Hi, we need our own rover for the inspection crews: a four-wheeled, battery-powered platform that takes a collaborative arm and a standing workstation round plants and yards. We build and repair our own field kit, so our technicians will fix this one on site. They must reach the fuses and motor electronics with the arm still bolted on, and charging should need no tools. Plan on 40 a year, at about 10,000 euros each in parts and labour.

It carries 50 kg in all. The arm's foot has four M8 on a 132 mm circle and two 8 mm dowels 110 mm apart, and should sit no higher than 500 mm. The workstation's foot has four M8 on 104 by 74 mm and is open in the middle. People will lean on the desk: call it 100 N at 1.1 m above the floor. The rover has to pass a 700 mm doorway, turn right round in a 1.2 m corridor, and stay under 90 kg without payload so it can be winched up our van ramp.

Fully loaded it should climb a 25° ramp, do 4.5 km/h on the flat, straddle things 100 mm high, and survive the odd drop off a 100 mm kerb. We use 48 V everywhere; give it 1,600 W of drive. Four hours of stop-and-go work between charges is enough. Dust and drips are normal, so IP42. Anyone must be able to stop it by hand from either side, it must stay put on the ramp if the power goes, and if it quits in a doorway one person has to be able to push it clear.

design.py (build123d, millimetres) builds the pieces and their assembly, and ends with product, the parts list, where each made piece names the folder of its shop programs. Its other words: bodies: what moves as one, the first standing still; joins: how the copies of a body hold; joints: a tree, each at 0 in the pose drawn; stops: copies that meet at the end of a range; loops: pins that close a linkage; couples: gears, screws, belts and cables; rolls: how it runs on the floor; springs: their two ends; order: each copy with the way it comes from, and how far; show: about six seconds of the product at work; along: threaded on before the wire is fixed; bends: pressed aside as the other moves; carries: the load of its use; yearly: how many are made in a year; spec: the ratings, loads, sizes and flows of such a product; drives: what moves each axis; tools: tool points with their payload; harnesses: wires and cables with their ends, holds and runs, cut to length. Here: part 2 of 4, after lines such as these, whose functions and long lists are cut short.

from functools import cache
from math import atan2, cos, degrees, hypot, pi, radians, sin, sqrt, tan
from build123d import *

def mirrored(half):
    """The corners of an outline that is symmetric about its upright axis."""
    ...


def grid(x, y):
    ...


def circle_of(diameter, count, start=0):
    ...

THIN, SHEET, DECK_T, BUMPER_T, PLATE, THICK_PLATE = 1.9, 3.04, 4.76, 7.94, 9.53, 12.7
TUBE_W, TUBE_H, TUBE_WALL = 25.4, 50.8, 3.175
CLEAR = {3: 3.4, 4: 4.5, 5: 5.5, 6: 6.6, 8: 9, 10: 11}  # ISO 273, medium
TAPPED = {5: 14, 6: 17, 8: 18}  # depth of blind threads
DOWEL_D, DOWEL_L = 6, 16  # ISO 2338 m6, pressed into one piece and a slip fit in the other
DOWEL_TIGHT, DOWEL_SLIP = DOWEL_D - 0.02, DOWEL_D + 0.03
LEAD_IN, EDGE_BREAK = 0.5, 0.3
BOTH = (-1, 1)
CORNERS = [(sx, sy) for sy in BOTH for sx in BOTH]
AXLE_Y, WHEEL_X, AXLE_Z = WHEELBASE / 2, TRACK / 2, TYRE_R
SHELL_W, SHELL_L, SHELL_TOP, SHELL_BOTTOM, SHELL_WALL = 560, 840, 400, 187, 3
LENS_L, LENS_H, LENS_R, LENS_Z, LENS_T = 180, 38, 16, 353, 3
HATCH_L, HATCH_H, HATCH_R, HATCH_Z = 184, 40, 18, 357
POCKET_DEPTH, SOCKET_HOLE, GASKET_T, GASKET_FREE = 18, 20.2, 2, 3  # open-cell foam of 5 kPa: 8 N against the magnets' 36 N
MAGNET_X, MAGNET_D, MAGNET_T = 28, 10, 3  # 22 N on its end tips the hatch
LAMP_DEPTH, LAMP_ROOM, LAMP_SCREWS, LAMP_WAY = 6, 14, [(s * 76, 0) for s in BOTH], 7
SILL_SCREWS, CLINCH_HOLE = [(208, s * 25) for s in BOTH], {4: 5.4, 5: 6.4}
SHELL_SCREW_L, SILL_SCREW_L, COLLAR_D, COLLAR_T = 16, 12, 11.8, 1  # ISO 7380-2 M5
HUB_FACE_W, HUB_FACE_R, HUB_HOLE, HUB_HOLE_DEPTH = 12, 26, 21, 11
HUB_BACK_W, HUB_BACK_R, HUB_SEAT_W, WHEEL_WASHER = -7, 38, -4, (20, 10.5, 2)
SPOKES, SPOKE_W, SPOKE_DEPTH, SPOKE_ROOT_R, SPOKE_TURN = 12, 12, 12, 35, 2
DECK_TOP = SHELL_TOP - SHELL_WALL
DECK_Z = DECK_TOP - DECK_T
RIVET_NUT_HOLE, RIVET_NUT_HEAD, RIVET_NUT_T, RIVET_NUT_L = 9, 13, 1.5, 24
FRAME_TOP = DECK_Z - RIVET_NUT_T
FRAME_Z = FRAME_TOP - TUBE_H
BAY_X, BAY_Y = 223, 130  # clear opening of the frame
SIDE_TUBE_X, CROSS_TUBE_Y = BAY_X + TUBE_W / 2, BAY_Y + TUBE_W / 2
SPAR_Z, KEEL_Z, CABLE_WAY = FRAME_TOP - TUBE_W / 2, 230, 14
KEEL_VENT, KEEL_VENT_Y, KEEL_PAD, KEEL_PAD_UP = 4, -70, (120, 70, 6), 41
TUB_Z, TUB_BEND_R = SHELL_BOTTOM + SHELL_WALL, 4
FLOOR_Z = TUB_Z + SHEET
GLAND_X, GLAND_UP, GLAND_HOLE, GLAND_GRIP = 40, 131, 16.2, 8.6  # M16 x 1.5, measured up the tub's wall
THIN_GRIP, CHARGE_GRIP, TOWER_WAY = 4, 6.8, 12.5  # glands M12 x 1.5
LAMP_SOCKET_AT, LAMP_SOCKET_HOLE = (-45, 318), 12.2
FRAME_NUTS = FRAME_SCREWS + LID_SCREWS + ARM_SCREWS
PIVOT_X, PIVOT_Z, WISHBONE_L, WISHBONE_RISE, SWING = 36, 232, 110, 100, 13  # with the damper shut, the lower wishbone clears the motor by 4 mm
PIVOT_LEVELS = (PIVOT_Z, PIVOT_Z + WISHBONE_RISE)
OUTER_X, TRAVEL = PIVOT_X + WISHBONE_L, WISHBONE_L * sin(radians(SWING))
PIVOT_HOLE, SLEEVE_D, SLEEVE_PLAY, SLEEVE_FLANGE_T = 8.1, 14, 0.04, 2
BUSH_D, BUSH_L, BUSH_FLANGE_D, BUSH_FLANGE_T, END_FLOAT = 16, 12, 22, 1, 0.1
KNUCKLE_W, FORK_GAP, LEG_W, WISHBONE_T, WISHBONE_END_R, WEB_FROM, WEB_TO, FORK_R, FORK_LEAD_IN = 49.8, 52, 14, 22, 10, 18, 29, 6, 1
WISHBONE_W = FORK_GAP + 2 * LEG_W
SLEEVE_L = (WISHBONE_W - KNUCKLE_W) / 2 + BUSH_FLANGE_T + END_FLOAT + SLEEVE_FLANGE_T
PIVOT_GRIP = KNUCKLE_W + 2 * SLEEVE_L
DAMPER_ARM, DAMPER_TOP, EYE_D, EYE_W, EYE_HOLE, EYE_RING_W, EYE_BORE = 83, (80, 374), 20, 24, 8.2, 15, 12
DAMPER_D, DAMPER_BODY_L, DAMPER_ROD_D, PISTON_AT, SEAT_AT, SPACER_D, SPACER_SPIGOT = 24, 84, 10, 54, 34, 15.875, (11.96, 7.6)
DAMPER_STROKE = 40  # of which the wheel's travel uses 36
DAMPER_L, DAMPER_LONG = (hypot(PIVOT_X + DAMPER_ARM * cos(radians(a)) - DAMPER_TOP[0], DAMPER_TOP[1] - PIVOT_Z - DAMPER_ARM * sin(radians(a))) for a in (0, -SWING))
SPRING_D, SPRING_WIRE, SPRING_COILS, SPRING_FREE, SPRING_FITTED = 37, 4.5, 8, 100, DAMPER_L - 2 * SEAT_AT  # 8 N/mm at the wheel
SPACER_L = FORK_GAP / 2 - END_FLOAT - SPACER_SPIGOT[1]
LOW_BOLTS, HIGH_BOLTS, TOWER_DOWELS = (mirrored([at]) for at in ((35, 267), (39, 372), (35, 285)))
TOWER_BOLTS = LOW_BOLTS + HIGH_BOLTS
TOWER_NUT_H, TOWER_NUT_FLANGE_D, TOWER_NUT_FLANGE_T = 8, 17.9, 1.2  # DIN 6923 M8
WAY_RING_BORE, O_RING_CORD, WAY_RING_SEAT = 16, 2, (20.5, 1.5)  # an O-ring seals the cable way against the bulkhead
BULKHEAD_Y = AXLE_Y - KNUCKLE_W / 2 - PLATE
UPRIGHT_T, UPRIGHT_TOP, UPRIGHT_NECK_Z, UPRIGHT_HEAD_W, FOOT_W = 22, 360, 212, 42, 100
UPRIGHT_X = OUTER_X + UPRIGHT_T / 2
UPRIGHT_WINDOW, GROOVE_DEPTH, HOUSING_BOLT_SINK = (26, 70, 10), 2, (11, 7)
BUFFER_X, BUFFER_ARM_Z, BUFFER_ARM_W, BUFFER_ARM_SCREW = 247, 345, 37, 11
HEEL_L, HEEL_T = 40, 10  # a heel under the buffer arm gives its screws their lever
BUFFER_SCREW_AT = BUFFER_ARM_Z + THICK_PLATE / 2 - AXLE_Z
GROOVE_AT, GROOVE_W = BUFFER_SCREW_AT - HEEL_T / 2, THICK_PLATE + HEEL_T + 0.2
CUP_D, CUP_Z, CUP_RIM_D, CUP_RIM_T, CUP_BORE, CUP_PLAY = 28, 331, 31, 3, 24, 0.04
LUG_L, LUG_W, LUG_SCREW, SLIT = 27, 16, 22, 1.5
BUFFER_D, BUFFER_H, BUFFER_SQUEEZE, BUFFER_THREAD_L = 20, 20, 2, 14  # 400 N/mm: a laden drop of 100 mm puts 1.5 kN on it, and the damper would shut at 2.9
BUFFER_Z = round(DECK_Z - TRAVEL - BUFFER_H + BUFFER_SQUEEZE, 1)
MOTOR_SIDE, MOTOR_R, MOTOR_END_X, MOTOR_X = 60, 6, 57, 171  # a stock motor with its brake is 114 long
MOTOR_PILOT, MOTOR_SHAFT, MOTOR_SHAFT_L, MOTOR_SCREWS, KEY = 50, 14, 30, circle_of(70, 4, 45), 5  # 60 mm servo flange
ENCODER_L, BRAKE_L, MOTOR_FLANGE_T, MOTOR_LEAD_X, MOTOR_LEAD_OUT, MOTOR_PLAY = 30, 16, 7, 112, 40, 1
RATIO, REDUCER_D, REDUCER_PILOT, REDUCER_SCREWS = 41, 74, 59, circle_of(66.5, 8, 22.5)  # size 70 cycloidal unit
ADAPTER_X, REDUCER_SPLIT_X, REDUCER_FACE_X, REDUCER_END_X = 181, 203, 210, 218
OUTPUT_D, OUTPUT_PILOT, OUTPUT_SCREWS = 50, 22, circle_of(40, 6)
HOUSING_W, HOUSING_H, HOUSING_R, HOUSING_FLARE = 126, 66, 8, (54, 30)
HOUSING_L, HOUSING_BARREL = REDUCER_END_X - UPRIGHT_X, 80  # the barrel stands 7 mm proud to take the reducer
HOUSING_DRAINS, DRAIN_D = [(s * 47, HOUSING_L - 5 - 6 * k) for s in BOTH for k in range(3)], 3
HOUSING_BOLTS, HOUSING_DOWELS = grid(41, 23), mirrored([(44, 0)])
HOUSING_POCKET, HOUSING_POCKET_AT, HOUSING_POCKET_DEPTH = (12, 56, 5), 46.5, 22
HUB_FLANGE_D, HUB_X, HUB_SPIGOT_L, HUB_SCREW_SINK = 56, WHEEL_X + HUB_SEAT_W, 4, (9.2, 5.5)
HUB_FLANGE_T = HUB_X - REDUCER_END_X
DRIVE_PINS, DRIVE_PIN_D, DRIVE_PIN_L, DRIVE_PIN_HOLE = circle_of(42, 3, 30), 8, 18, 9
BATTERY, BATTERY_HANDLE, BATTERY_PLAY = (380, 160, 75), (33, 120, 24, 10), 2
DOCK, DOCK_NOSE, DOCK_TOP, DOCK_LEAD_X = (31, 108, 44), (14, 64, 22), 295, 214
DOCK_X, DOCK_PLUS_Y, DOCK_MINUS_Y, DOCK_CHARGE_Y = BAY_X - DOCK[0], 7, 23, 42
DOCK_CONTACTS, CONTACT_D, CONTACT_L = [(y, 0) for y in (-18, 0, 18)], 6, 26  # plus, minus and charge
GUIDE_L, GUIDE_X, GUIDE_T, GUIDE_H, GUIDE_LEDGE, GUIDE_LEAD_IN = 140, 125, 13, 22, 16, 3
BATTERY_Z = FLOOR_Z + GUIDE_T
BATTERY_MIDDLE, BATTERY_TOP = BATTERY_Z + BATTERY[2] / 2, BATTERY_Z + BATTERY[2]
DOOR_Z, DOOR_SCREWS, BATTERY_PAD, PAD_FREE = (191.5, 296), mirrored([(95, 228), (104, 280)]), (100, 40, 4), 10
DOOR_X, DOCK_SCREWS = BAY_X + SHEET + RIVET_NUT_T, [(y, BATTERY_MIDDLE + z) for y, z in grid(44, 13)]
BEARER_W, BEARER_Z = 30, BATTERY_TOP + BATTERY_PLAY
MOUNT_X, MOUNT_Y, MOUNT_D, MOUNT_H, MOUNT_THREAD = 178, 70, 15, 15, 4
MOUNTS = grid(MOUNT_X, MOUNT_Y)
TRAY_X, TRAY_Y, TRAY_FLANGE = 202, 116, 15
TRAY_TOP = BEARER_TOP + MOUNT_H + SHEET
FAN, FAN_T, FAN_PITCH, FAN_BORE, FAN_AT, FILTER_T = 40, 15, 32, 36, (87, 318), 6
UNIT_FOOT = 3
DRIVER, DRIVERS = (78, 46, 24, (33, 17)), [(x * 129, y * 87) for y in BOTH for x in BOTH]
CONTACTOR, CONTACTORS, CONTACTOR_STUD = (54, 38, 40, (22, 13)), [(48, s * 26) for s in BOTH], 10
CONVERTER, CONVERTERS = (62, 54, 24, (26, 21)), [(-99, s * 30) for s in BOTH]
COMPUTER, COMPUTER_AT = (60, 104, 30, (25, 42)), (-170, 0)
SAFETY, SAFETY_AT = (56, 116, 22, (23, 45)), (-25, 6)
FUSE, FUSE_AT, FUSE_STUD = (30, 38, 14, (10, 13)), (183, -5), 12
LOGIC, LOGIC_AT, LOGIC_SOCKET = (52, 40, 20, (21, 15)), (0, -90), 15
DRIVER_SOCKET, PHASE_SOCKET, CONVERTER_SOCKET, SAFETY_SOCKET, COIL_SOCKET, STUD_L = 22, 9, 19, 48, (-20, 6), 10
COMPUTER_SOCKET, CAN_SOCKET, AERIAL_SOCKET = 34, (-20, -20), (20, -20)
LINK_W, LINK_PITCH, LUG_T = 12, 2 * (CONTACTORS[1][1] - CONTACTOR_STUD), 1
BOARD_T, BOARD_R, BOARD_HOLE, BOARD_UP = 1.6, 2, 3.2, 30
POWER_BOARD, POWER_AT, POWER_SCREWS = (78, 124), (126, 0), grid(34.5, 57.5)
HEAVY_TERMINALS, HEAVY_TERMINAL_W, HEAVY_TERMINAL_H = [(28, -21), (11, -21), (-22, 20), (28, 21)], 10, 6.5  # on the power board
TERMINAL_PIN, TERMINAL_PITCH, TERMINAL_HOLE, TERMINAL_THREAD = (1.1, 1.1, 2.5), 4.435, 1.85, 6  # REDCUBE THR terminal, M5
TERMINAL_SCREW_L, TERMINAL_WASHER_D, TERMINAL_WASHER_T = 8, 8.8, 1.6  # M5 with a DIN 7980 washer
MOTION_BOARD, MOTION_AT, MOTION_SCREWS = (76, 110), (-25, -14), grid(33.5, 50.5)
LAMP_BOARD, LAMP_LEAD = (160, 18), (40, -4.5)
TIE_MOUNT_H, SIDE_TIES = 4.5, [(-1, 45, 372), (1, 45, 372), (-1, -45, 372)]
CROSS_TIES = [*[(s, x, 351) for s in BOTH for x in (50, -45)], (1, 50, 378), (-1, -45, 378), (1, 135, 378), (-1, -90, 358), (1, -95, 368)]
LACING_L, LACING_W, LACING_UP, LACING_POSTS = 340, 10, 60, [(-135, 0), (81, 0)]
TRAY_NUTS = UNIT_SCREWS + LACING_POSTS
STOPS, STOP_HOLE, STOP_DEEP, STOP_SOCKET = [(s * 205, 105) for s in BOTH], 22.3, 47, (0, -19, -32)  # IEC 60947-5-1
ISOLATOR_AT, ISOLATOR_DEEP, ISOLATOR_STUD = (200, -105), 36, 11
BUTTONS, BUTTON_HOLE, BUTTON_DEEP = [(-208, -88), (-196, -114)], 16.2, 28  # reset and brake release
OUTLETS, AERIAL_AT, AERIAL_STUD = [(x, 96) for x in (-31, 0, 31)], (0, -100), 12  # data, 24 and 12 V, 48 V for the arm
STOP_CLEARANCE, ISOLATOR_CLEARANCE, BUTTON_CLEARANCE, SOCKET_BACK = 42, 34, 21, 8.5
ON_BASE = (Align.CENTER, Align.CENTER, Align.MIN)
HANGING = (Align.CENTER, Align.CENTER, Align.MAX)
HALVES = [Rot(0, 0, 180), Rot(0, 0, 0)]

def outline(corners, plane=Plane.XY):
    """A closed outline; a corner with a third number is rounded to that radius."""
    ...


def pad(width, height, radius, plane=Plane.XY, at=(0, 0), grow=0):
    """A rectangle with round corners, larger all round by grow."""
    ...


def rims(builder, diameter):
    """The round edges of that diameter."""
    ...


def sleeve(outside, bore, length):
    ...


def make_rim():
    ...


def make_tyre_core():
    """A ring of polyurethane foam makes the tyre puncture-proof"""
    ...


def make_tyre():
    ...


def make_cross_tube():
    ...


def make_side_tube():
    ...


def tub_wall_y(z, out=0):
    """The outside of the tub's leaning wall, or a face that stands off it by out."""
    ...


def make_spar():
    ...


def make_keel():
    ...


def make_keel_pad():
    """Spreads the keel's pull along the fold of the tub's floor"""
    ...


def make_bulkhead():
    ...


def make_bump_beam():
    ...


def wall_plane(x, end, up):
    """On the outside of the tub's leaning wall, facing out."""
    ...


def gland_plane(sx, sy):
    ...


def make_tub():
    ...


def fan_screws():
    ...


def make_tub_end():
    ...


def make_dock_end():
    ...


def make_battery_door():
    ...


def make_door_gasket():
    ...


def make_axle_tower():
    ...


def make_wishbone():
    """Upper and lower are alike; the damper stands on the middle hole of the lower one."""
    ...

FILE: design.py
def make_pivot_sleeve():
    """Its end lies on the tower or the upright, at z = 0; its flange keeps the wishbone in place."""
    r, bore, flange, neck = (SLEEVE_D - SLEEVE_PLAY) / 2, PIVOT_HOLE / 2, BUSH_FLANGE_D / 2, SLEEVE_L - SLEEVE_FLANGE_T
    with BuildPart() as bush:
        revolve(outline([(bore, 0), (r - EDGE_BREAK, 0), (r, 1), (r, neck), (flange, neck), (flange, SLEEVE_L), (bore, SLEEVE_L)], Plane.XZ))
    return bush.part


def make_damper_spacer():
    """Its spigot sticks in the damper's lower eye, so that both go into the fork with the damper. Two spigots butt, and the eye turns on them."""
    bore, spigot, tip = EYE_HOLE / 2, SPACER_SPIGOT[0] / 2, SPACER_L + SPACER_SPIGOT[1]
    with BuildPart() as spacer:
        revolve(outline([(bore, 0), (SPACER_D / 2, 0), (SPACER_D / 2, SPACER_L), (spigot, SPACER_L), (spigot, tip - LEAD_IN), (spigot - EDGE_BREAK, tip), (bore, tip)], Plane.XZ))
    return spacer.part


def make_coil_spring():
    return sleeve(SPRING_D, SPRING_D - 2 * SPRING_WIRE, SPRING_FITTED)


def upright_outline():
    """A yoke that straddles the motor, a neck between the wishbones, and a head that passes between bump beam and bulkhead."""
    foot, gap, neck, top = HOUSING_H / 2, MOTOR_SIDE / 2 + MOTOR_PLAY, UPRIGHT_NECK_Z - AXLE_Z, UPRIGHT_TOP - AXLE_Z
    head = PIVOT_LEVELS[1] + SLEEVE_D / 2 + 1 - AXLE_Z
    return outline(mirrored([(gap, gap, MOTOR_R + MOTOR_PLAY), (gap, -foot, 1), (FOOT_W / 2, -foot, 6), (FOOT_W / 2, neck - 8, 6), (KNUCKLE_W / 2, neck, 9),
                             (KNUCKLE_W / 2, head), (UPRIGHT_HEAD_W / 2, head + 5, 9), (UPRIGHT_HEAD_W / 2, top, 2)]))


def upright_window():
    return pad(*UPRIGHT_WINDOW, at=(0, PIVOT_Z + WISHBONE_RISE / 2 - AXLE_Z))


def make_upright():
    """About the axle, with its outer face at z = 0 and Y pointing up."""
    with BuildPart() as upright:
        extrude(upright_outline(), UPRIGHT_T, dir=(0, 0, -1))
        with Locations((0, GROOVE_AT)):
            Box(FOOT_W, GROOVE_W, 2 * GROOVE_DEPTH, mode=Mode.SUBTRACT)
        extrude(upright_window(), -UPRIGHT_T, mode=Mode.SUBTRACT)
        with Locations(*[Location((x, y, -UPRIGHT_T), (180, 0, 0)) for x, y in HOUSING_BOLTS]):
            CounterBoreHole(CLEAR[6] / 2, HOUSING_BOLT_SINK[0] / 2, HOUSING_BOLT_SINK[1])
        with Locations(*HOUSING_DOWELS):
            Hole(DOWEL_SLIP / 2, DOWEL_L / 2 + 1)
        with Locations(*mirrored([(BUFFER_ARM_SCREW, BUFFER_SCREW_AT)])):
            Hole(CLEAR[6] / 2)
        with Locations(Plane.YZ), Locations(*[(z - AXLE_Z, -UPRIGHT_T / 2) for z in PIVOT_LEVELS]):
            Hole(PIVOT_HOLE / 2)
        chamfer(rims(upright, PIVOT_HOLE), EDGE_BREAK)
    return upright.part


def buffer_arm_outline():
    reach = BUFFER_X - UPRIGHT_X + GROOVE_DEPTH
    with BuildSketch() as shape:
        Circle(BUFFER_ARM_W / 2)
        Rectangle(reach, BUFFER_ARM_W, align=(Align.MAX, Align.CENTER))
        RectangleRounded(2 * LUG_L, LUG_W, 1)
        fillet([corner for corner in shape.vertices() if 1 < corner.X < BUFFER_ARM_W / 2], 5)
    return shape.sketch


def make_buffer_arm():
    """Reaches from the upright over the tyre and clamps the buffer's cup."""
    root = UPRIGHT_X - GROOVE_DEPTH - BUFFER_X
    with BuildPart() as arm:
        extrude(buffer_arm_outline(), THICK_PLATE)
        with Locations((root + HEEL_L / 2, 0)):
            Box(HEEL_L, BUFFER_ARM_W, HEEL_T, align=HANGING)
        Hole(CUP_D / 2)
        chamfer(rims(arm, CUP_D).sort_by(Axis.Z)[-1], LEAD_IN)
        with Locations(Plane.XZ), Locations((LUG_SCREW, THICK_PLATE / 2)):
            Hole(2)  # M4
            Cylinder(CLEAR[4] / 2, LUG_W, align=ON_BASE, mode=Mode.SUBTRACT)
            Box(CUP_D, 2 * THICK_PLATE, SLIT, mode=Mode.SUBTRACT)
        with Locations(Plane.YZ.offset(root)), Locations(*mirrored([(BUFFER_ARM_SCREW, THICK_PLATE / 2)])):
            Hole(3, TAPPED[6])
    return arm.part


def make_buffer_cup():
    """Its rim lies on the arm, at z = 0."""
    top = BUFFER_ARM_Z + THICK_PLATE
    r, low, floor = (CUP_D - CUP_PLAY) / 2, CUP_Z - top, BUFFER_Z - top
    with BuildPart() as cup:
        revolve(outline([(0, low), (r - 1, low), (r, low + 1), (r, 0), (CUP_RIM_D / 2, 0), (CUP_RIM_D / 2, CUP_RIM_T), (CUP_BORE / 2, CUP_RIM_T), (CUP_BORE / 2, floor), (0, floor)], Plane.XZ))
        with Locations((0, 0, floor)):
            Hole(3, BUFFER_THREAD_L)
    return cup.part


def housing_section():
    with BuildSketch() as section:
        add(pad(HOUSING_W, HOUSING_H, HOUSING_R))
        Circle(HOUSING_BARREL / 2)
        fillet([corner for corner in section.vertices() if abs(corner.X) < HOUSING_BARREL / 2], 9)
    return section.sketch


def housing_plan(plane=Plane.XY):
    """Seen from above, the housing flares from the upright's foot toward the wheel."""
    with BuildSketch(plane) as plan:
        with BuildLine():
            ThreePointArc((FOOT_W / 2, 0), HOUSING_FLARE, (HOUSING_W / 2, HOUSING_L - 3))
            Polyline((HOUSING_W / 2, HOUSING_L - 3), (HOUSING_W / 2 + 1, HOUSING_L), (0, HOUSING_L), (0, 0), (FOOT_W / 2, 0))
        make_face()
        mirror(about=Plane.YZ)
    return plan.sketch


def motor_way():
    return pad(MOTOR_SIDE, MOTOR_SIDE, MOTOR_R, grow=MOTOR_PLAY)


def make_drive_housing():
    """A cup round the reducer, about the axle, with the face that lies on the upright at z = 0."""
    with BuildPart() as housing:
        extrude(housing_section(), HOUSING_L)
        extrude(housing_plan(Plane.XZ), HOUSING_BARREL, both=True, mode=Mode.INTERSECT)
        Hole(REDUCER_PILOT / 2)
        Cylinder((REDUCER_D + MOTOR_PLAY) / 2, REDUCER_FACE_X - UPRIGHT_X, align=ON_BASE, mode=Mode.SUBTRACT)
        extrude(motor_way(), ADAPTER_X + MOTOR_PLAY - UPRIGHT_X, mode=Mode.SUBTRACT)
        for s in BOTH:
            extrude(pad(*HOUSING_POCKET, Plane.XY.offset(HOUSING_L), (s * HOUSING_POCKET_AT, 0)), -HOUSING_POCKET_DEPTH, mode=Mode.SUBTRACT)
        with Locations(Plane.XZ), Locations(*HOUSING_DRAINS):
            Cylinder(DRAIN_D / 2, HOUSING_H, align=ON_BASE, mode=Mode.SUBTRACT)
        with Locations(*REDUCER_SCREWS):
            Hole(CLEAR[4] / 2)
        with Locations(*HOUSING_BOLTS):
            Hole(3, TAPPED[6])
        with Locations(*HOUSING_DOWELS):
            Hole(DOWEL_TIGHT / 2, DOWEL_L / 2 + 1)
    return housing.part


def hub_steps():
    """(diameter, z) from the spigot in the reducer's output to the face that carries the rim, which is z = 0."""
    end, spigot, pilot = -HUB_FLANGE_T - HUB_SPIGOT_L, OUTPUT_PILOT - 0.03, HUB_FLANGE_D - 0.06
    return [(spigot - 1, end), (spigot, end + LEAD_IN), (spigot, -HUB_FLANGE_T), (pilot, -HUB_FLANGE_T), (pilot, -LEAD_IN), (pilot - 1, 0)]


def make_hub_flange():
    """Six M5 screws of class 12.9 clamp it to the reducer's output and carry 180 N m."""
    with BuildPart() as hub:
        revolve(outline([(0, -HUB_FLANGE_T - HUB_SPIGOT_L), *[(d / 2, z) for d, z in hub_steps()], (0, 0)], Plane.XZ))
        Hole(5)  # M10
        with Locations(*OUTPUT_SCREWS):
            CounterBoreHole(CLEAR[5] / 2, HUB_SCREW_SINK[0] / 2, HUB_SCREW_SINK[1])
        with Locations(*DRIVE_PINS):
            Hole(DRIVE_PIN_D / 2 - 0.01)
    return hub.part


def make_tray_bearer():
    """Welded across the tub: carries the tray's mounts and keeps the battery down"""
    with BuildPart() as bearer:
        Box(BEARER_W, 2 * tub_wall_y(BEARER_Z, -SHEET), SHEET, align=ON_BASE)
        with Locations(*[(0, s * MOUNT_Y) for s in BOTH]):
            Hole(2)  # clinch stud M4
    return bearer.part


def make_battery_guide():
    """Bonded into the fold of the tub, whose floor is z = 0"""
    side, ledge = (BATTERY[1] + BATTERY_PLAY) / 2, BATTERY[1] / 2 - GUIDE_LEDGE
    wall = [(tub_wall_y(FLOOR_Z + z, -SHEET), z) for z in (TUB_BEND_R, GUIDE_H)]
    section = [(ledge, 0), (wall[0][0] - TUB_BEND_R - 1, 0), *wall, (side, GUIDE_H), (side, GUIDE_T), (ledge, GUIDE_T)]
    with BuildPart() as guide:
        extrude(outline(section, Plane.YZ), GUIDE_L / 2, both=True)
        ends = guide.edges().filter_by(Plane.YZ)
        chamfer([edge for edge in ends if any(hypot(end.Y - side, end.Z - GUIDE_T) < 0.01 for end in edge.vertices())], GUIDE_LEAD_IN)
    return guide.part


def make_battery_pad():
    with BuildPart() as strip:
        extrude(pad(*BATTERY_PAD), PAD_FREE)
    return strip.part


def board_posts():
    return [(cx + x, cy + y) for (cx, cy), screws in ((POWER_AT, POWER_SCREWS), (MOTION_AT, MOTION_SCREWS)) for x, y in screws]


def make_tray():
    """Its top face is z = 0. The long edges are folded down."""
    inner, outer = TUB_BEND_R, TUB_BEND_R + SHEET
    with BuildPart() as tray:
        half = [(TRAY_Y - SHEET, -SHEET, inner), (TRAY_Y - SHEET, -TRAY_FLANGE), (TRAY_Y, -TRAY_FLANGE), (TRAY_Y, 0, outer)]
        extrude(outline(mirrored(half), Plane.YZ), TRAY_X, both=True)
        for places, diameter in ((board_posts(), 3), (TRAY_NUTS, CLINCH_HOLE[4]), (MOUNTS, CLEAR[4])):
            with Locations(*places):
                Hole(diameter / 2, SHEET)
    return tray.part


def make_lacing_bar():
    with BuildPart() as bar:
        extrude(pad(LACING_L, LACING_W, 3), SHEET)
        with Locations(*LACING_POSTS):
            Hole(CLEAR[4] / 2)
    return bar.part


def make_bus_link():
    with BuildPart() as link:
        extrude(pad(LINK_W, LINK_PITCH + LINK_W, 3), THIN)
        with Locations((0, -LINK_PITCH / 2), (0, LINK_PITCH / 2)):
            Hole(CLEAR[5] / 2)
    return link.part


def bare_board(size, screws):
    with BuildPart() as board:
        extrude(pad(*size, BOARD_R), BOARD_T)
        with Locations(*screws):
            Hole(BOARD_HOLE / 2)
    return board.part


def make_power_board():
    with BuildPart() as board:
        add(bare_board(POWER_BOARD, POWER_SCREWS))
        with Locations(*HEAVY_TERMINALS), GridLocations(TERMINAL_PITCH, TERMINAL_PITCH, 3, 3):
            Hole(TERMINAL_HOLE / 2)
    return board.part


def make_motion_board():
    return bare_board(MOTION_BOARD, MOTION_SCREWS)


def make_lamp_board():
    return bare_board(LAMP_BOARD, LAMP_SCREWS)


# Bought parts


def make_screw(standard, d, length):
    """ISO 4762 cap, ISO 7380 button or ISO 10642 countersunk screw with a hexagon socket."""
    cap, button = {3: 5.5, 4: 7, 5: 8.5, 6: 10, 8: 13, 10: 16}.get(d, 5.5) / 2, {6: 10.5}.get(d, 1.9 * d) / 2
    head, key = {
        "ISO4762": ([(d / 2, 0), (cap, 0), (cap, 0.9 * d), (cap - 0.09 * d, d)], {3: 2.5, 4: 3, 5: 4, 6: 5, 8: 6, 10: 8}),
        "ISO7380": ([(d / 2, 0), (button, 0), (button, 0.08 * d), (0.8 * button, 0.55 * d, 0.5 * d)], {3: 2, 4: 2.5, 5: 3, 6: 4}),
        "ISO10642": ([(d / 2, -0.62 * d), (1.12 * d, 0)], {5: 3, 6: 4, 8: 5}),
    }[standard]
    top = head[-1][1]
    with BuildPart() as screw:
        revolve(outline([(0, -length), (0.4 * d, -length), (d / 2, 0.1 * d - length), *head, (0, top)], Plane.XZ))
        with BuildSketch(Plane.XY.offset(top)):
            RegularPolygon(key[d] / 2, 6, major_radius=False)
        extrude(amount=-(0.55 if standard == "ISO4762" else 0.4) * d, mode=Mode.SUBTRACT)
    return screw.part


def make_flanged_screw(length):
    """A button head with a collar, which spreads its load on the plastic shell."""
    with BuildPart() as screw:
        add(make_screw("ISO7380", 5, length))
        add(sleeve(COLLAR_D, 5, COLLAR_T))
    return screw.part


def make_tapping_screw(d, length):
    with BuildPart() as screw:
        revolve(outline([(0, -length), (0.1 * d, -length), (d / 2, 0.8 * d - length), (d / 2, 0), (0.95 * d, 0), (0.95 * d, 0.83 * d, 0.4 * d), (0, 0.83 * d)], Plane.XZ))
        with Locations((0, 0, 0.83 * d)), PolarLocations(0, 2, angular_range=180):
            Box(d, 0.25 * d, 0.9 * d, mode=Mode.SUBTRACT)
    return screw.part


def make_nut(d, across, height, collar=0):
    with BuildPart() as nut:
        with BuildSketch():
            RegularPolygon(across / 2, 6, major_radius=False)
        extrude(amount=height)
        if collar:
            with Locations((0, 0, height)):
                Cone(0.47 * across, 0.4 * across, collar, align=ON_BASE)
        Hole(d / 2)
    return nut.part


def turned(*corners):
    """A round part from its (radius, z) corners."""
    with BuildPart() as part:
        revolve(outline(corners, Plane.XZ))
    return part.part


def make_tower_nut():
    """Its flange spreads the bolt's pull on the bulkhead, which is soft beside its welds."""
    flange = TOWER_NUT_FLANGE_D / 2
    with BuildPart() as nut:
        add(make_nut(8, 13, TOWER_NUT_H))
        add(turned((4, 0), (flange, 0), (flange, TOWER_NUT_FLANGE_T), (4, 3 * TOWER_NUT_FLANGE_T)))
    return nut.part


def make_pin(d, length):
    return turned((0, 0), (d / 2, 0), (d / 2, length - LEAD_IN), (d / 2 - LEAD_IN, length), (0, length))


def make_standoff(d, across, length):
    with BuildPart() as standoff:
        with BuildSketch():
            RegularPolygon(across / 2, 6, major_radius=False)
        extrude(amount=length)
        Cylinder(d / 2, 6, align=HANGING)
        with Locations((0, 0, length)):
            Hole(d / 2, 2 * d)
    return standoff.part


def make_rivet_nut():
    head, end = RIVET_NUT_HEAD / 2, -RIVET_NUT_L
    return turned((0, end), (4.45, end), (4.45, 0), (head, 0), (head, RIVET_NUT_T), (3.6, RIVET_NUT_T), (3.6, -10), (3, -10), (3, end + 1.5), (0, end + 1.5))


def make_clinch_nut(d, outside):
    return turned((d / 2, -0.9), (CLINCH_HOLE[d] / 2, -0.9), (CLINCH_HOLE[d] / 2, 0), (outside / 2, 0), (outside / 2, 2), (d / 2, 2))


def make_blind_clinch_nut():
    shank = CLINCH_HOLE[5] / 2
    return turned((2.5, -0.9), (shank, -0.9), (shank, 0), (4, 0), (4, 11.2, 1), (0, 11.2), (0, 7.1), (2.5, 7.1))


def make_cable_bush():
    return turned((6, -25), (CABLE_WAY / 2 - 0.05, -25), (CABLE_WAY / 2 - 0.05, 0), (10, 0), (10, 1), (6, 1, 0.8))


def make_bush():
    end = BUSH_FLANGE_T - BUSH_L
    return turned((SLEEVE_D / 2, end), (BUSH_D / 2 - 0.4, end), (BUSH_D / 2, end + 0.8), (BUSH_D / 2, 0), (BUSH_FLANGE_D / 2, 0), (BUSH_FLANGE_D / 2, BUSH_FLANGE_T), (SLEEVE_D / 2, BUSH_FLANGE_T))


def make_o_ring(bore):
    with BuildPart() as ring:
        Torus((bore + O_RING_CORD) / 2, O_RING_CORD / 2)
    return ring.part


def motor_section(start, end):
    """A length of the motor's square case; the flange is z = 0."""
    with BuildPart() as case:
        extrude(pad(MOTOR_SIDE, MOTOR_SIDE, MOTOR_R, Plane.XY.offset(start - MOTOR_X)), end - start)
        chamfer(case.edges().group_by(Axis.Z)[0], 0.8)
    return case.part


def make_motor_stator():
    start = MOTOR_END_X + ENCODER_L + BRAKE_L
    with BuildPart() as stator:
        add(motor_section(start, MOTOR_X))
        Cylinder(MOTOR_PILOT / 2 - 0.01, 3, align=ON_BASE)
        with Locations(Plane.YZ), Locations((0, MOTOR_LEAD_X - MOTOR_X)):
            Cylinder(7.5, MOTOR_LEAD_OUT, align=ON_BASE)
        Hole(MOTOR_SHAFT / 2 + 0.03)
        with Locations((0, 0, (start - MOTOR_X) / 2)):
            Cylinder(16.5, 34, mode=Mode.SUBTRACT)
        with Locations(*MOTOR_SCREWS):
            Hole(CLEAR[5] / 2)
        for x, y in grid(MOTOR_SIDE / 2, MOTOR_SIDE / 2):
            extrude(pad(21, 21, 5, Plane.XY.offset(-MOTOR_FLANGE_T), (x, y)), start + 2 * MOTOR_FLANGE_T - MOTOR_X, mode=Mode.SUBTRACT)  # flutes for the screws
    return stator.part


def make_motor_brake():
    with BuildPart() as brake:
        add(motor_section(MOTOR_END_X + ENCODER_L, MOTOR_END_X + ENCODER_L + BRAKE_L))
        Hole(MOTOR_SHAFT / 2 + 0.5)
        with Locations((0, 0, MOTOR_END_X + ENCODER_L + BRAKE_L / 2 - MOTOR_X)):
            Cylinder(23, 4, mode=Mode.SUBTRACT)
            with Locations(*[Plane.YZ.offset(s * MOTOR_SIDE / 2) for s in BOTH]), Locations((10, 4)):
                Hole(1.75, 2)  # set screw
    return brake.part


def make_motor_encoder():
    with BuildPart() as encoder:
        add(motor_section(MOTOR_END_X, MOTOR_END_X + ENCODER_L))
        with Locations((0, 0, MOTOR_END_X + ENCODER_L - MOTOR_X)):
            Hole(16, 20)
        with Locations(*[Plane.YZ.offset(s * MOTOR_SIDE / 2) for s in BOTH]), Locations((0, MOTOR_END_X + ENCODER_L - 11 - MOTOR_X)):
            with Locations((10, -6), (10, 7)):
                Hole(1.75, 2)  # two screws and a slot in each side
            with Locations((-10, 0)):
                Box(3, 17, 3, mode=Mode.SUBTRACT)
        with Locations(*[(x, y, MOTOR_END_X - MOTOR_X) for x, y in grid(16, 16)]):
            Hole(3.2, 3)  # the cover's four sunk screws
            with Locations((0, 0, 1)):
                add(sleeve(5.5, 2.5, 2))
    return encoder.part


def make_motor_rotor():
    back = MOTOR_END_X + ENCODER_L - MOTOR_X
    with BuildPart() as rotor:
        with Locations((0, 0, back - 5)):
            Cylinder(MOTOR_SHAFT / 2, MOTOR_SHAFT_L + 5 - back, align=ON_BASE)
        for radius, z, length in ((15, back - 4, 1), (22, back + BRAKE_L / 2, 3), (16, (back + BRAKE_L) / 2, 33.8)):
            with Locations((0, 0, z)):
                Cylinder(radius, length)  # code disc, brake disc, magnets
        with Locations((MOTOR_SHAFT / 2, 0, MOTOR_SHAFT_L - 12)):
            Box(4, KEY, 20)
    return rotor.part


def make_reducer_case():
    """Its adapter lies on the motor's flange, at z = 0."""
    face = REDUCER_FACE_X - MOTOR_X
    with BuildPart() as case:
        extrude(pad(MOTOR_SIDE, MOTOR_SIDE, MOTOR_R), ADAPTER_X - MOTOR_X)
        with Locations((0, 0, face)):
            Cylinder(REDUCER_D / 2, REDUCER_FACE_X - ADAPTER_X, align=HANGING)
            Cylinder(REDUCER_PILOT / 2 - 0.02, REDUCER_END_X - 1 - REDUCER_FACE_X, align=ON_BASE)
        chamfer(case.edges().sort_by(Axis.Z)[-1], 1)
        Hole(MOTOR_PILOT / 2, 3.5)
        Hole(12.03)
        with Locations((0, 0, REDUCER_END_X - MOTOR_X)):
            Hole(OUTPUT_D / 2 + 0.05, REDUCER_END_X - REDUCER_SPLIT_X)
        with Locations(*MOTOR_SCREWS):
            Hole(2.5, ADAPTER_X - MOTOR_X)
        with Locations(*[(x, y, face) for x, y in REDUCER_SCREWS]):
            Hole(2, 10)
    return case.part


def make_reducer_input():
    """The hollow eccentric shaft; the cycloid discs run round it."""
    length = REDUCER_SPLIT_X - MOTOR_X - 4.2
    with BuildPart() as hub:
        add(sleeve(24, MOTOR_SHAFT, length))
        with Locations((MOTOR_SHAFT / 2, 0)):
            Box(4.6, KEY, 2 * length, mode=Mode.SUBTRACT)
    return hub.part


def make_reducer_output():
    """The output flange, with its face at z = 0."""
    with BuildPart() as flange:
        Cylinder(OUTPUT_D / 2, REDUCER_END_X - REDUCER_SPLIT_X - 0.2, align=HANGING)
        Hole(OUTPUT_PILOT / 2, HUB_SPIGOT_L + 1)
        with Locations(*OUTPUT_SCREWS):
            Hole(2.5, 10)
    return flange.part


def damper_eye(width):
    with BuildPart() as eye:
        Cylinder(EYE_D / 2, EYE_RING_W - END_FLOAT, rotation=(90, 0, 0))
        Cylinder(6.5, width, rotation=(90, 0, 0))
    return eye.part


def make_damper_body():
    """Hangs down from its eye; the piston meets the end of the bore at full droop."""
    r, rod, seat = DAMPER_D / 2, DAMPER_ROD_D / 2 + 0.05, SPRING_D / 2 + 0.5
    droop = DAMPER_L - DAMPER_LONG - PISTON_AT - 3
    bump = droop + 6 + DAMPER_STROKE
    with BuildPart() as body:
        add(damper_eye(EYE_W))
        add(turned((0, -6), (7, -6), (7, -13), (r, -17), (r, 6 - SEAT_AT), (seat, 6 - SEAT_AT), (seat, -SEAT_AT), (r + 1.5, -SEAT_AT), (r, -SEAT_AT - 5), (r, -DAMPER_BODY_L),
                   (rod, -DAMPER_BODY_L), (rod, droop), (r - 2, droop), (r - 2, bump), (0, bump)))
        with Locations(Plane.XZ):
            Hole(4.04)
    return body.part


def make_damper_rod():
    r, piston = DAMPER_ROD_D / 2, DAMPER_L - PISTON_AT
    with BuildPart() as rod:
        add(damper_eye(EYE_BORE))
        add(turned((0, 6), (7, 6), (7, SEAT_AT - 10), (r, SEAT_AT - 10), (r, piston - 3), (DAMPER_D / 2 - 2.05, piston - 3), (DAMPER_D / 2 - 2.05, piston + 3), (0, piston + 3)))
        with Locations(Plane.XZ):
            Hole(EYE_BORE / 2)
    return rod.part


def make_spring_seat():
    """Slips over the rod from the side while the spring is held short."""
    r, seat = DAMPER_ROD_D / 2, SPRING_D / 2 + 0.5
    with BuildPart() as retainer:
        add(turned((r, SEAT_AT - 10), (9, SEAT_AT - 10), (seat, SEAT_AT - 3), (seat, SEAT_AT), (13.5, SEAT_AT), (13.5, SEAT_AT + 2), (r, SEAT_AT + 2)))
        with Locations((seat, 0)):
            Box(2 * seat, DAMPER_ROD_D, 4 * SEAT_AT, mode=Mode.SUBTRACT)
    return retainer.part


def make_buffer_stud():
    return turned((0, -12), (3, -12), (3, 0), (BUFFER_D / 2, 0), (BUFFER_D / 2, 2), (0, 2))


def make_buffer_rubber():
    return turned((0, 2), (BUFFER_D / 2, 2), (BUFFER_D / 2, BUFFER_H, 3), (0, BUFFER_H))


def make_tray_mount():
    with BuildPart() as mount:
        Cylinder(MOUNT_D / 2, MOUNT_H, align=ON_BASE)
        with Locations((0, 0, 0), (0, 0, MOUNT_H)):
            Hole(2, MOUNT_THREAD)
    return mount.part


def make_gland(d, grip):
    with BuildPart() as gland:
        add(make_nut(d, d + 3, 5.5))
        with Locations((0, 0, 9)):
            add(make_nut(d, d + 3, 9))
        add(turned((d / 2 - 2.5, -10), (d / 2, -10), (d / 2, 23, 2.5), (grip / 2, 23), (grip / 2, 8), (d / 2 - 2.5, 8)))
    return gland.part


def make_tie_mount():
    with BuildPart() as mount:
        extrude(pad(19, 19, 2), 1.5)
        Box(9, 7, TIE_MOUNT_H, align=ON_BASE)
        with Locations((0, 0, 1.5)):
            Box(4, 7, 1.6, align=ON_BASE, mode=Mode.SUBTRACT)
    return mount.part

def make_battery():
    """The end with its socket is x = 0. Turned round, it meets the dock with its handle and the door will not shut."""
    (length, width, height), (reach, span, depth, bar) = BATTERY, BATTERY_HANDLE
    with BuildPart() as battery:
        extrude(pad(length, width, 8, at=(-length / 2, 0)), height)
        fillet(battery.edges().group_by(Axis.Z)[-1], 3)
        with BuildSketch(Plane.XY.offset(height / 2)), Locations((-length, 0)):
            RectangleRounded(2 * reach, span, bar + 3)
            RectangleRounded(2 * (reach - bar), span - 2 * bar, 3, mode=Mode.SUBTRACT)
        extrude(amount=depth / 2, both=True)
        extrude(pad(*DOCK_NOSE[1:], 6, Plane.YZ, (0, height / 2), 0.3), -DOCK_NOSE[0] - 1, mode=Mode.SUBTRACT)
        with Locations(Plane.YZ), Locations(*[(y, height / 2 + z) for y, z in DOCK_CONTACTS]):
            Hole(CONTACT_D / 2, CONTACT_L + 2)
    return battery.part


def make_battery_dock():
    """The battery meets it at x = 0; its nose floats by 2 mm and holds the contacts"""
    with BuildPart() as dock:
        extrude(pad(*DOCK_NOSE[1:], 6, Plane.YZ), -DOCK_NOSE[0])
        chamfer(dock.edges().group_by(Axis.X)[0], 3)
        extrude(pad(*DOCK[1:], 4, Plane.YZ), DOCK[0])
        with Locations((DOCK_LEAD_X - DOCK_X, 0)):
            Box(2 * (BAY_X - DOCK_LEAD_X), DOCK[1], DOCK_TOP - BATTERY_MIDDLE, align=ON_BASE)
            with Locations((0, DOCK_CHARGE_Y, DOCK_TOP - BATTERY_MIDDLE)):
                Box(5.6, 10.6, 14, mode=Mode.SUBTRACT)  # XT30 socket of the charge port
        with Locations(Plane.YZ.offset(DOCK[0])), Locations(*[(y, z - BATTERY_MIDDLE) for y, z in DOCK_SCREWS]):
            Hole(2.5, 12)
        with Locations(Plane.YZ), Locations(*DOCK_CONTACTS):
            Cylinder(CONTACT_D / 2, CONTACT_L, align=HANGING, mode=Mode.SUBTRACT)
    return dock.part


def cased_unit(unit, sockets=(), fins=0):
    """A unit on two screw feet, with sockets (x, y, length, width) in its top and cooling fins across its middle."""
    length, width, height, (x, y) = unit
    with BuildPart() as case:
        extrude(pad(length, width, 2), height)
        with Locations((x, y, UNIT_FOOT), (-x, -y, UNIT_FOOT)):
            Hole(CLEAR[4] / 2)
        for s in BOTH:
            extrude(pad(40, 40, 4, Plane.XY.offset(UNIT_FOOT), (s * (x + 15), s * (y + 15))), height, mode=Mode.SUBTRACT)
        if fins:
            with Locations((0, 0, height)), GridLocations(0, 5, 1, fins):
                Box(length / 3, 2.5, 8, mode=Mode.SUBTRACT)
        for sx, sy, *size in sockets:
            with Locations((sx, sy, height)):
                Box(*size, 14, mode=Mode.SUBTRACT)
    return case.part


def make_servo_driver():
    with BuildPart() as driver:
        add(cased_unit(DRIVER, [(-DRIVER_SOCKET, 0, 5.6, 10.6), (DRIVER_SOCKET, 0, 6.1, 17.7)], fins=8))
        for y, *size in ((PHASE_SOCKET, 12.1, 5.9), (-PHASE_SOCKET, 10.3, 7.3)):
            with Locations((-DRIVER[0] / 2, y, DRIVER[2] / 2)):
                Box(14, *size, mode=Mode.SUBTRACT)  # phases; brake and encoder
    return driver.part


def make_converter():
    return cased_unit(CONVERTER, [(-CONVERTER_SOCKET, 0, 10, 10), (CONVERTER_SOCKET, 0, 5.6, 10.6)], fins=9)


def make_logic_converter():
    return cased_unit(LOGIC, [(-LOGIC_SOCKET, 0, 8.9, 8.3), (LOGIC_SOCKET, 0, 5.6, 10.6)], fins=6)


def make_computer():
    with BuildPart() as computer:
        add(cased_unit(COMPUTER, [*[(0, s * COMPUTER_SOCKET, 12.7, 6.1) for s in BOTH], (*CAN_SOCKET, 6.1, 12.7), (*AERIAL_SOCKET, 10, 10)], fins=9))
        with Locations((*AERIAL_SOCKET, COMPUTER[2])):
            Cylinder(3.15, 7, align=HANGING)  # SMA
    return computer.part


def make_safety_relay():
    return cased_unit(SAFETY, [(0, SAFETY_SOCKET, 19.3, 7.3)])


def studded_unit(unit, stud_y, sockets=()):
    with BuildPart() as case:
        add(cased_unit(unit, sockets))
        with Locations(*[(0, s * stud_y, unit[2]) for s in BOTH]):
            Cylinder(2.5, STUD_L, align=ON_BASE)
    return case.part


def make_contactor():
    return studded_unit(CONTACTOR, CONTACTOR_STUD, [(*COIL_SOCKET, 6.1, 12.7)])


def make_main_fuse():
    return studded_unit(FUSE, FUSE_STUD)


def make_board_terminal():
    with BuildPart() as block:
        Box(HEAVY_TERMINAL_W, HEAVY_TERMINAL_W, HEAVY_TERMINAL_H, align=ON_BASE)
        with GridLocations(TERMINAL_PITCH, TERMINAL_PITCH, 3, 3):
            Box(*TERMINAL_PIN, align=HANGING)
        with Locations((0, 0, HEAVY_TERMINAL_H)):
            Hole(2.5, TERMINAL_THREAD)
    return block.part


def make_terminal_screw():
    """Its captive spring washer bears on the lug at z = 0."""
    with BuildPart() as screw:
        Cylinder(TERMINAL_WASHER_D / 2, TERMINAL_WASHER_T, align=ON_BASE)
        with Locations((0, 0, TERMINAL_WASHER_T)):
            add(make_screw("ISO4762", 5, TERMINAL_SCREW_L))
    return screw.part


def make_fan():
    """The air leaves past the struts, at z = 0."""
    with BuildPart() as fan:
        extrude(pad(FAN, FAN, 3), FAN_T)
        Hole(18.7)
        Cylinder(10.5, FAN_T - 1, align=ON_BASE)
        with PolarLocations(14.5, 3):
            Box(10, 2, 1.5, align=ON_BASE)
        with Locations((0, 0, 5.5)), PolarLocations(13.5, 7):
            Box(8, 8, 0.8, rotation=(35, 0, 0))
        with Locations(*grid(FAN_PITCH / 2, FAN_PITCH / 2)):
            Hole(1.75)
    return fan.part


def make_fan_filter():
    """A louvred guard over a foam mat."""
    with BuildPart() as guard:
        extrude(pad(FAN + 2, FAN + 2, 3), FILTER_T)
        Hole(FAN_BORE / 2)
        with Locations((0, 0, FILTER_T / 2)), GridLocations(0, 5, 1, 7):
            Box(FAN, 1, 5, rotation=(35, 0, 0))
        with Locations(*grid(FAN_PITCH / 2, FAN_PITCH / 2)):
            Hole(1.75)
    return guard.part


def make_stop_body():
    return turned((0, -13), (11, -13), (11, 0), (14.75, 0), (14.75, 11, 1.2), (9.15, 11), (9.15, 5), (0, 5))


def make_stop_head():
    return turned((0, 10), (9, 10), (9, 20), (20, 20, 1.5), (20, 39, 9.5), (0, 39))


def make_stop_contacts():
    with BuildPart() as contacts:
        extrude(pad(29.5, 29.5, 2, Plane.XY.offset(-13)), -6)
        with Locations((0, 0, -19)):
            Box(20, -2 * STOP_SOCKET[1], STOP_DEEP - 19, align=HANGING)
        with Locations(STOP_SOCKET):
            Box(7.3, 14, 7.3, mode=Mode.SUBTRACT)
    return contacts.part


def make_push_button():
    """Its bezel lies on the deck, at z = 0; the cap's short stroke has no joint"""
    with BuildPart() as button:
        add(turned((0, -BUTTON_DEEP), (7, -BUTTON_DEEP), (7, -14), (8, -14), (8, 0), (9.5, 0), (9.5, 4, 1), (6.5, 4), (6.5, 3), (6, 3), (6, 5, 0.8), (0, 5)))
        with Locations((0, 0, -BUTTON_DEEP)):
            Box(7.7, 6.1, 12, mode=Mode.SUBTRACT)
    return button.part


def make_aerial():
    """Stands on the deck, at z = 0, which is its ground plane."""
    return turned((0, -AERIAL_STUD), (10, -AERIAL_STUD), (10, 0), (18, 0), (18, 8), (15, 60, 10), (0, 60))


def make_isolator():
    """Comes from under the deck, whose top is z = 0."""
    with BuildPart() as isolator:
        extrude(pad(44, 44, 6, Plane.XY.offset(-DECK_T)), DECK_T - ISOLATOR_DEEP)
        add(turned((0, -DECK_T), (11, -DECK_T), (11, 10), (5.05, 10), (5.05, 0), (0, 0)))
        with Locations(*mirrored([(ISOLATOR_STUD, 0, -ISOLATOR_DEEP)])):
            Cylinder(2.5, STUD_L, align=HANGING)
        Cylinder(7.7, 4, align=ON_BASE, mode=Mode.SUBTRACT)
        Box(3.4, 15.4, 10, align=ON_BASE, mode=Mode.SUBTRACT)
    return isolator.part


def make_isolator_key():
    """A quarter turn switches on and locks its cross pin in the bayonet."""
    with BuildPart() as key:
        Cylinder(5, 16, align=ON_BASE)
        with Locations((0, 0, 2.4)):
            Cylinder(1.5, 14.5, rotation=(0, 90, 0))
        extrude(pad(38, 15, 5, Plane.XZ, (0, 20)), 3, both=True)
    return key.part


def make_socket(pins, insert, thread=20):
    """A panel socket with its leads potted in. The panel's back lies on its flange, at z = 0."""
    r = thread / 2
    with BuildPart() as socket:
        add(turned((0, -SOCKET_BACK), (r, -SOCKET_BACK), (r, -2.5), (r + 2, -2.5), (r + 2, 0), (r, 0), (r, 13), (insert / 2 + 1.5, 13), (insert / 2 + 1.5, 3), (0, 3)))
        Cylinder(insert / 2, 11, align=ON_BASE)
        with Locations((0, 0, 11)):
            with Locations(*circle_of(0.6 * insert, pins, 180 / pins)):
                Hole(insert / 12, 7)
            with Locations((insert / 2, 0)):
                Box(insert / 5, insert / 6, 14, mode=Mode.SUBTRACT)  # coding
    return socket.part


# Places


def facing(at, way):
    """Puts a piece's origin at a point, with its Z along way."""
    return Plane(at, x_dir=(0, 1, 0) if way[0] else (1, 0, 0), z_dir=way).location


def on_level(points, z):
    return [Pos(x, y, z) for x, y in points]


def on_axles(x, *places):
    """On each wheel's axle, x from the middle of the rover, with Z pointing out and Y up."""
    axles = [Plane((sx * x, sy * AXLE_Y, AXLE_Z), x_dir=(0, sx, 0), z_dir=(sx, 0, 0)).location for sx, sy in CORNERS]
    return [axle * place for axle in axles for place in places or [Pos()]]


def on_pivots(points, *offsets):
    """On each corner's pivots (x, z), at (distance toward the near end of the rover, way that Z points)."""
    return [facing((sx * x, sy * (AXLE_Y + y), z), (0, sy * way, 0)) for sx, sy in CORNERS for x, z in points for y, way in offsets]


def at_corners(*places):
    return [Pos(0, sy * AXLE_Y) * HALVES[sx > 0] * place for sx, sy in CORNERS for place in places]


def twice(*places):
    """At the front and the rear, or on the right and the left."""
    return [half * place for half in HALVES for place in places]


def above(centre, points, z):
    return [Pos(centre[0] + x, centre[1] + y, z) for x, y in points]


OVER = Rot(180, 0, 0)
CLOCKED = Rot(0, 0, 30 + SPOKE_TURN)
PIVOTS = [(x, z) for x in (PIVOT_X, OUTER_X) for z in PIVOT_LEVELS]
DAMPER_FOOT = (PIVOT_X + DAMPER_ARM, PIVOT_Z)
DAMPER = Pos(DAMPER_FOOT[0], 0, PIVOT_Z) * Rot(0, -degrees(atan2(DAMPER_FOOT[0] - DAMPER_TOP[0], DAMPER_TOP[1] - PIVOT_Z)), 0)
MOTORS = [axle * HALVES[sx != sy] for axle, (sx, sy) in zip(on_axles(MOTOR_X), CORNERS)]
TUB_ENDS, DOOR = twice(Plane.YZ.offset(BAY_X + SHEET).location), HALVES[0] * Plane.YZ.offset(DOOR_X).location
LAMP_SOCKETS = [end * Pos(*LAMP_SOCKET_AT, -SHEET) for end in TUB_ENDS]
TOWER_GLANDS = twice(facing((0, AXLE_Y + KNUCKLE_W / 2 + PLATE, SPAR_Z), (0, 1, 0)))
BEHIND_LENS = facing((SHELL_W / 2 - SHELL_WALL, 0, LENS_Z), (-1, 0, 0))
BEHIND_HATCH = facing((0, SHELL_L / 2 - SHELL_WALL, HATCH_Z), (0, -1, 0))
HATCH_SOCKETS, DECK_SOCKETS = twice(BEHIND_HATCH * Pos(0, 0, POCKET_DEPTH + SHELL_WALL) * OVER), on_level(OUTLETS, DECK_Z)
TIE_MOUNTS = [*[facing((x, s * BAY_Y, z), (0, -s, 0)) for s, x, z in CROSS_TIES], *[facing((s * BAY_X, y, z), (-s, 0, 0)) for s, y, z in SIDE_TIES]]
FAN_PLACES = [TUB_ENDS[0] * Pos(*FAN_AT, -SHEET) * OVER, TUB_ENDS[1] * Pos(*FAN_AT, -SHEET - FAN_T)]  # the right one blows out, the left one in
BOARD_TERMINALS = above(POWER_AT, HEAVY_TERMINALS, TRAY_TOP + BOARD_UP + BOARD_T)
CONTACTOR_TOP, FUSE_TOP, ISOLATOR_FOOT = TRAY_TOP + CONTACTOR[2], TRAY_TOP + FUSE[2], DECK_TOP - ISOLATOR_DEEP
CONTACTOR_STUDS = [(x, y + s * CONTACTOR_STUD, CONTACTOR_TOP + THIN * (s * y < 0)) for x, y in CONTACTORS for s in BOTH]
FUSE_STUDS = [(FUSE_AT[0], FUSE_AT[1] + s * FUSE_STUD, FUSE_TOP) for s in BOTH]
ISOLATOR_STUDS = [(ISOLATOR_AT[0] + s * ISOLATOR_STUD, ISOLATOR_AT[1], ISOLATOR_FOOT) for s in BOTH]

if __name__ == "__main__":
    def copies(piece, places):
        return [place * piece for place in places]

    locknut, socket_nut, magnet = make_nut(8, 13, 6.8, 2.4), make_nut(20, 23, 2), Cylinder(MAGNET_D / 2, MAGNET_T, align=ON_BASE)
    dowel, clamped = make_pin(DOWEL_D, DOWEL_L), KNUCKLE_W / 2 + PLATE
    arm_middle = AXLE_Z + BUFFER_SCREW_AT
    fan_corners = [end * place for end in TUB_ENDS for place in on_level(fan_screws(), 0)]
    boards = above(POWER_AT, POWER_SCREWS, TRAY_TOP) + above(MOTION_AT, MOTION_SCREWS, TRAY_TOP)
    assembly = Compound(children=[
        make_tub(),  # Tub-1
        TUB_ENDS[0] * Pos(0, 0, -SHEET) * make_tub_end(),  # Tub end-1
        TUB_ENDS[1] * Pos(0, 0, -SHEET) * make_dock_end(),  # Dock end-1
        *copies(make_cross_tube(), twice(Pos(0, CROSS_TUBE_Y, FRAME_Z + TUBE_H / 2))),  # Cross tube
        *copies(make_side_tube(), twice(Pos(SIDE_TUBE_X, 0, FRAME_Z + TUBE_H / 2) * Rot(0, 0, -90))),  # Side tube
        *copies(make_spar(), twice(Pos(0, BULKHEAD_Y, SPAR_Z))),  # Spar
        *copies(make_keel(), twice(Pos(0, BULKHEAD_Y, KEEL_Z))),  # Keel
        *copies(make_keel_pad(), twice(wall_plane(0, 1, KEEL_PAD_UP).location)),  # Keel pad
        *copies(make_tray_bearer(), twice(Pos(MOUNT_X, 0, BEARER_Z))),  # Tray bearer
        *copies(make_bulkhead(), twice(Plane.XZ.offset(-BULKHEAD_Y - PLATE).location)),  # Bulkhead
        *copies(make_rivet_nut(), on_level(FRAME_NUTS, FRAME_TOP) + [TUB_ENDS[0] * place for place in on_level(DOOR_SCREWS, 0)]),  # Rivet nut
        *copies(make_blind_clinch_nut(), on_level(grid(*SILL_SCREWS[1]), FLOOR_Z)),  # Sill nut
        *copies(make_gland(16, GLAND_GRIP), [gland_plane(*corner).location for corner in CORNERS]),  # Gland
        *copies(make_nut(16, 22, 5), [gland_plane(*corner).offset(-SHEET).location * OVER for corner in CORNERS]),  # Gland nut
        *copies(make_socket(3, 5, 12), LAMP_SOCKETS),  # Lamp socket
        *copies(make_nut(12, 15, 3), [place * Pos(0, 0, SHEET) for place in LAMP_SOCKETS]),  # Lamp socket nut
        *copies(make_tie_mount(), TIE_MOUNTS),  # Tie mount
        *copies(make_axle_tower(), twice(Pos(0, AXLE_Y))),  # Axle tower
        *copies(dowel, twice(*[facing((x, BULKHEAD_Y + PLATE + DOWEL_L / 2, z), (0, -1, 0)) for x, z in TOWER_DOWELS])),  # Tower dowel
        *copies(make_bump_beam(), twice(Plane.XZ.offset(-AXLE_Y - clamped).location)),  # Bump beam
        *copies(make_screw("ISO4762", 8, 70), twice(*[facing((x, AXLE_Y + KNUCKLE_W / 2, z), (0, 1, 0)) for x, z in LOW_BOLTS])),  # Tower bolt
        *copies(make_screw("ISO4762", 8, 80), twice(*[facing((x, AXLE_Y + clamped, z), (0, 1, 0)) for x, z in HIGH_BOLTS])),  # Beam bolt
        *copies(make_tower_nut(), twice(*[facing((x, BULKHEAD_Y, z), (0, -1, 0)) for x, z in TOWER_BOLTS])),  # Tower nut
        *copies(make_o_ring(WAY_RING_BORE), twice(facing((0, BULKHEAD_Y + PLATE + WAY_RING_SEAT[1] / 2, SPAR_Z), (0, 1, 0)))),  # Tower O-ring
        *copies(make_cable_bush(), twice(facing((0, BAY_Y, SPAR_Z), (0, -1, 0)))),  # Cable bush
        TOWER_GLANDS[0] * make_gland(12, THIN_GRIP),  # Service gland-1
        TOWER_GLANDS[1] * make_gland(12, CHARGE_GRIP),  # Charge gland-1

        *copies(make_wishbone(), at_corners(*[Pos(PIVOT_X, 0, z) for z in PIVOT_LEVELS])),  # Wishbone
        *copies(make_bush(), on_pivots(PIVOTS, *[(s * WISHBONE_W / 2, s) for s in BOTH])),  # Pivot bush
        *copies(make_pivot_sleeve(), on_pivots(PIVOTS, *[(s * KNUCKLE_W / 2, s) for s in BOTH])),  # Pivot sleeve
        *copies(make_screw("ISO4762", 8, 100), on_pivots(PIVOTS, (PIVOT_GRIP / 2, 1))),  # Pivot bolt
        *copies(locknut, on_pivots(PIVOTS, (-PIVOT_GRIP / 2, -1))),  # Pivot nut
        *copies(make_damper_body(), at_corners(DAMPER * Pos(0, 0, DAMPER_L))),  # Damper body
        *copies(make_damper_rod(), at_corners(DAMPER)),  # Damper rod
        *copies(make_spring_seat(), at_corners(DAMPER)),  # Spring seat
        *copies(make_coil_spring(), at_corners(DAMPER * Pos(0, 0, SEAT_AT))),  # Coil spring
        *copies(make_damper_spacer(), on_pivots([DAMPER_FOOT], *[(s * (FORK_GAP / 2 - END_FLOAT), -s) for s in BOTH])),  # Damper spacer
        *copies(make_screw("ISO4762", 8, 80), on_pivots([DAMPER_TOP], (clamped, 1))),  # Damper top bolt
        *copies(locknut, on_pivots([DAMPER_TOP], (-clamped, -1))),  # Damper top nut
        *copies(make_screw("ISO4762", 8, 100), on_pivots([DAMPER_FOOT], (WISHBONE_W / 2, 1))),  # Damper foot bolt
        *copies(locknut, on_pivots([DAMPER_FOOT], (-WISHBONE_W / 2, -1))),  # Damper foot nut
        *copies(make_upright(), on_axles(UPRIGHT_X)),  # Upright
        *copies(make_buffer_arm(), at_corners(Pos(BUFFER_X, 0, BUFFER_ARM_Z))),  # Buffer arm
        *copies(make_screw("ISO4762", 6, 35), at_corners(*[facing((UPRIGHT_X - UPRIGHT_T, s * BUFFER_ARM_SCREW, arm_middle), (-1, 0, 0)) for s in BOTH])),  # Buffer arm screw
        *copies(make_buffer_cup(), at_corners(Pos(BUFFER_X, 0, BUFFER_ARM_Z + THICK_PLATE))),  # Buffer cup
        *copies(make_screw("ISO4762", 4, 16), at_corners(facing((BUFFER_X + LUG_SCREW, -LUG_W / 2, arm_middle), (0, -1, 0)))),  # Cup clamp screw
        *copies(make_buffer_stud(), at_corners(Pos(BUFFER_X, 0, BUFFER_Z))),  # Buffer stud
        *copies(make_buffer_rubber(), at_corners(Pos(BUFFER_X, 0, BUFFER_Z))),  # Buffer rubber

        *copies(make_motor_stator(), MOTORS),  # Motor stator
        *copies(make_motor_brake(), on_axles(MOTOR_X)),  # Motor brake
        *copies(make_motor_encoder(), on_axles(MOTOR_X)),  # Motor encoder
        *copies(make_motor_rotor(), on_axles(MOTOR_X)),  # Motor rotor
        *copies(make_reducer_case(), on_axles(MOTOR_X)),  # Reducer case
        *copies(make_reducer_input(), on_axles(MOTOR_X + 4)),  # Reducer input
        *copies(make_reducer_output(), on_axles(REDUCER_END_X, CLOCKED)),  # Reducer output
        *copies(make_screw("ISO4762", 5, 16), on_axles(MOTOR_X - MOTOR_FLANGE_T, *[Pos(x, y) * OVER for x, y in MOTOR_SCREWS])),  # Motor screw
        *copies(make_drive_housing(), on_axles(UPRIGHT_X)),  # Drive housing
        *copies(dowel, on_axles(UPRIGHT_X + DOWEL_L / 2, *[Pos(x, y) * OVER for x, y in HOUSING_DOWELS])),  # Housing dowel
        *copies(make_screw("ISO4762", 6, 30), on_axles(UPRIGHT_X - UPRIGHT_T + HOUSING_BOLT_SINK[1], *[Pos(x, y) * OVER for x, y in HOUSING_BOLTS])),  # Housing bolt
        *copies(make_screw("ISO4762", 4, 16), on_axles(REDUCER_END_X, *on_level(REDUCER_SCREWS, 0))),  # Reducer screw
        *copies(make_hub_flange(), on_axles(HUB_X, CLOCKED)),  # Hub flange
        *copies(make_screw("ISO4762", 5, 12), on_axles(HUB_X - HUB_SCREW_SINK[1], *[CLOCKED * Pos(x, y) for x, y in OUTPUT_SCREWS])),  # Hub screw
        *copies(make_pin(DRIVE_PIN_D, DRIVE_PIN_L), on_axles(HUB_X - HUB_FLANGE_T, *[CLOCKED * Pos(x, y) for x, y in DRIVE_PINS])),  # Drive pin
        *copies(make_rim(), on_axles(WHEEL_X, CLOCKED)),  # Rim
        *copies(make_tyre_core(), on_axles(WHEEL_X)),  # Tyre core
        *copies(make_tyre(), on_axles(WHEEL_X)),  # Tyre
        *copies(sleeve(*WHEEL_WASHER), on_axles(WHEEL_X + HUB_FACE_W - HUB_HOLE_DEPTH)),  # Wheel washer
        *copies(make_screw("ISO4762", 10, 20), on_axles(WHEEL_X + HUB_FACE_W - HUB_HOLE_DEPTH + WHEEL_WASHER[2])),  # Wheel screw

        *copies(make_battery_guide(), twice(*[Pos(s * GUIDE_X, 0, FLOOR_Z) for s in BOTH])),  # Battery guide
        Pos(DOCK_X, 0, BATTERY_Z) * make_battery(),  # Battery-1
        Pos(DOCK_X, 0, BATTERY_MIDDLE) * make_battery_dock(),  # Battery dock-1
        *copies(make_pin(CONTACT_D, CONTACT_L), [facing((DOCK_X, y, BATTERY_MIDDLE + z), (-1, 0, 0)) for y, z in DOCK_CONTACTS]),  # Dock contact
        *copies(make_screw("ISO7380", 5, 12), [TUB_ENDS[1] * place for place in on_level(DOCK_SCREWS, 0)]),  # Dock screw
        TUB_ENDS[0] * make_door_gasket(),  # Door gasket-1
        DOOR * make_battery_door(),  # Battery door-1
        DOOR * Pos(0, BATTERY_MIDDLE, -PAD_FREE) * make_battery_pad(),  # Battery pad-1
        *copies(make_screw("ISO7380", 6, 25), [DOOR * place for place in on_level(DOOR_SCREWS, DECK_T)]),  # Door screw
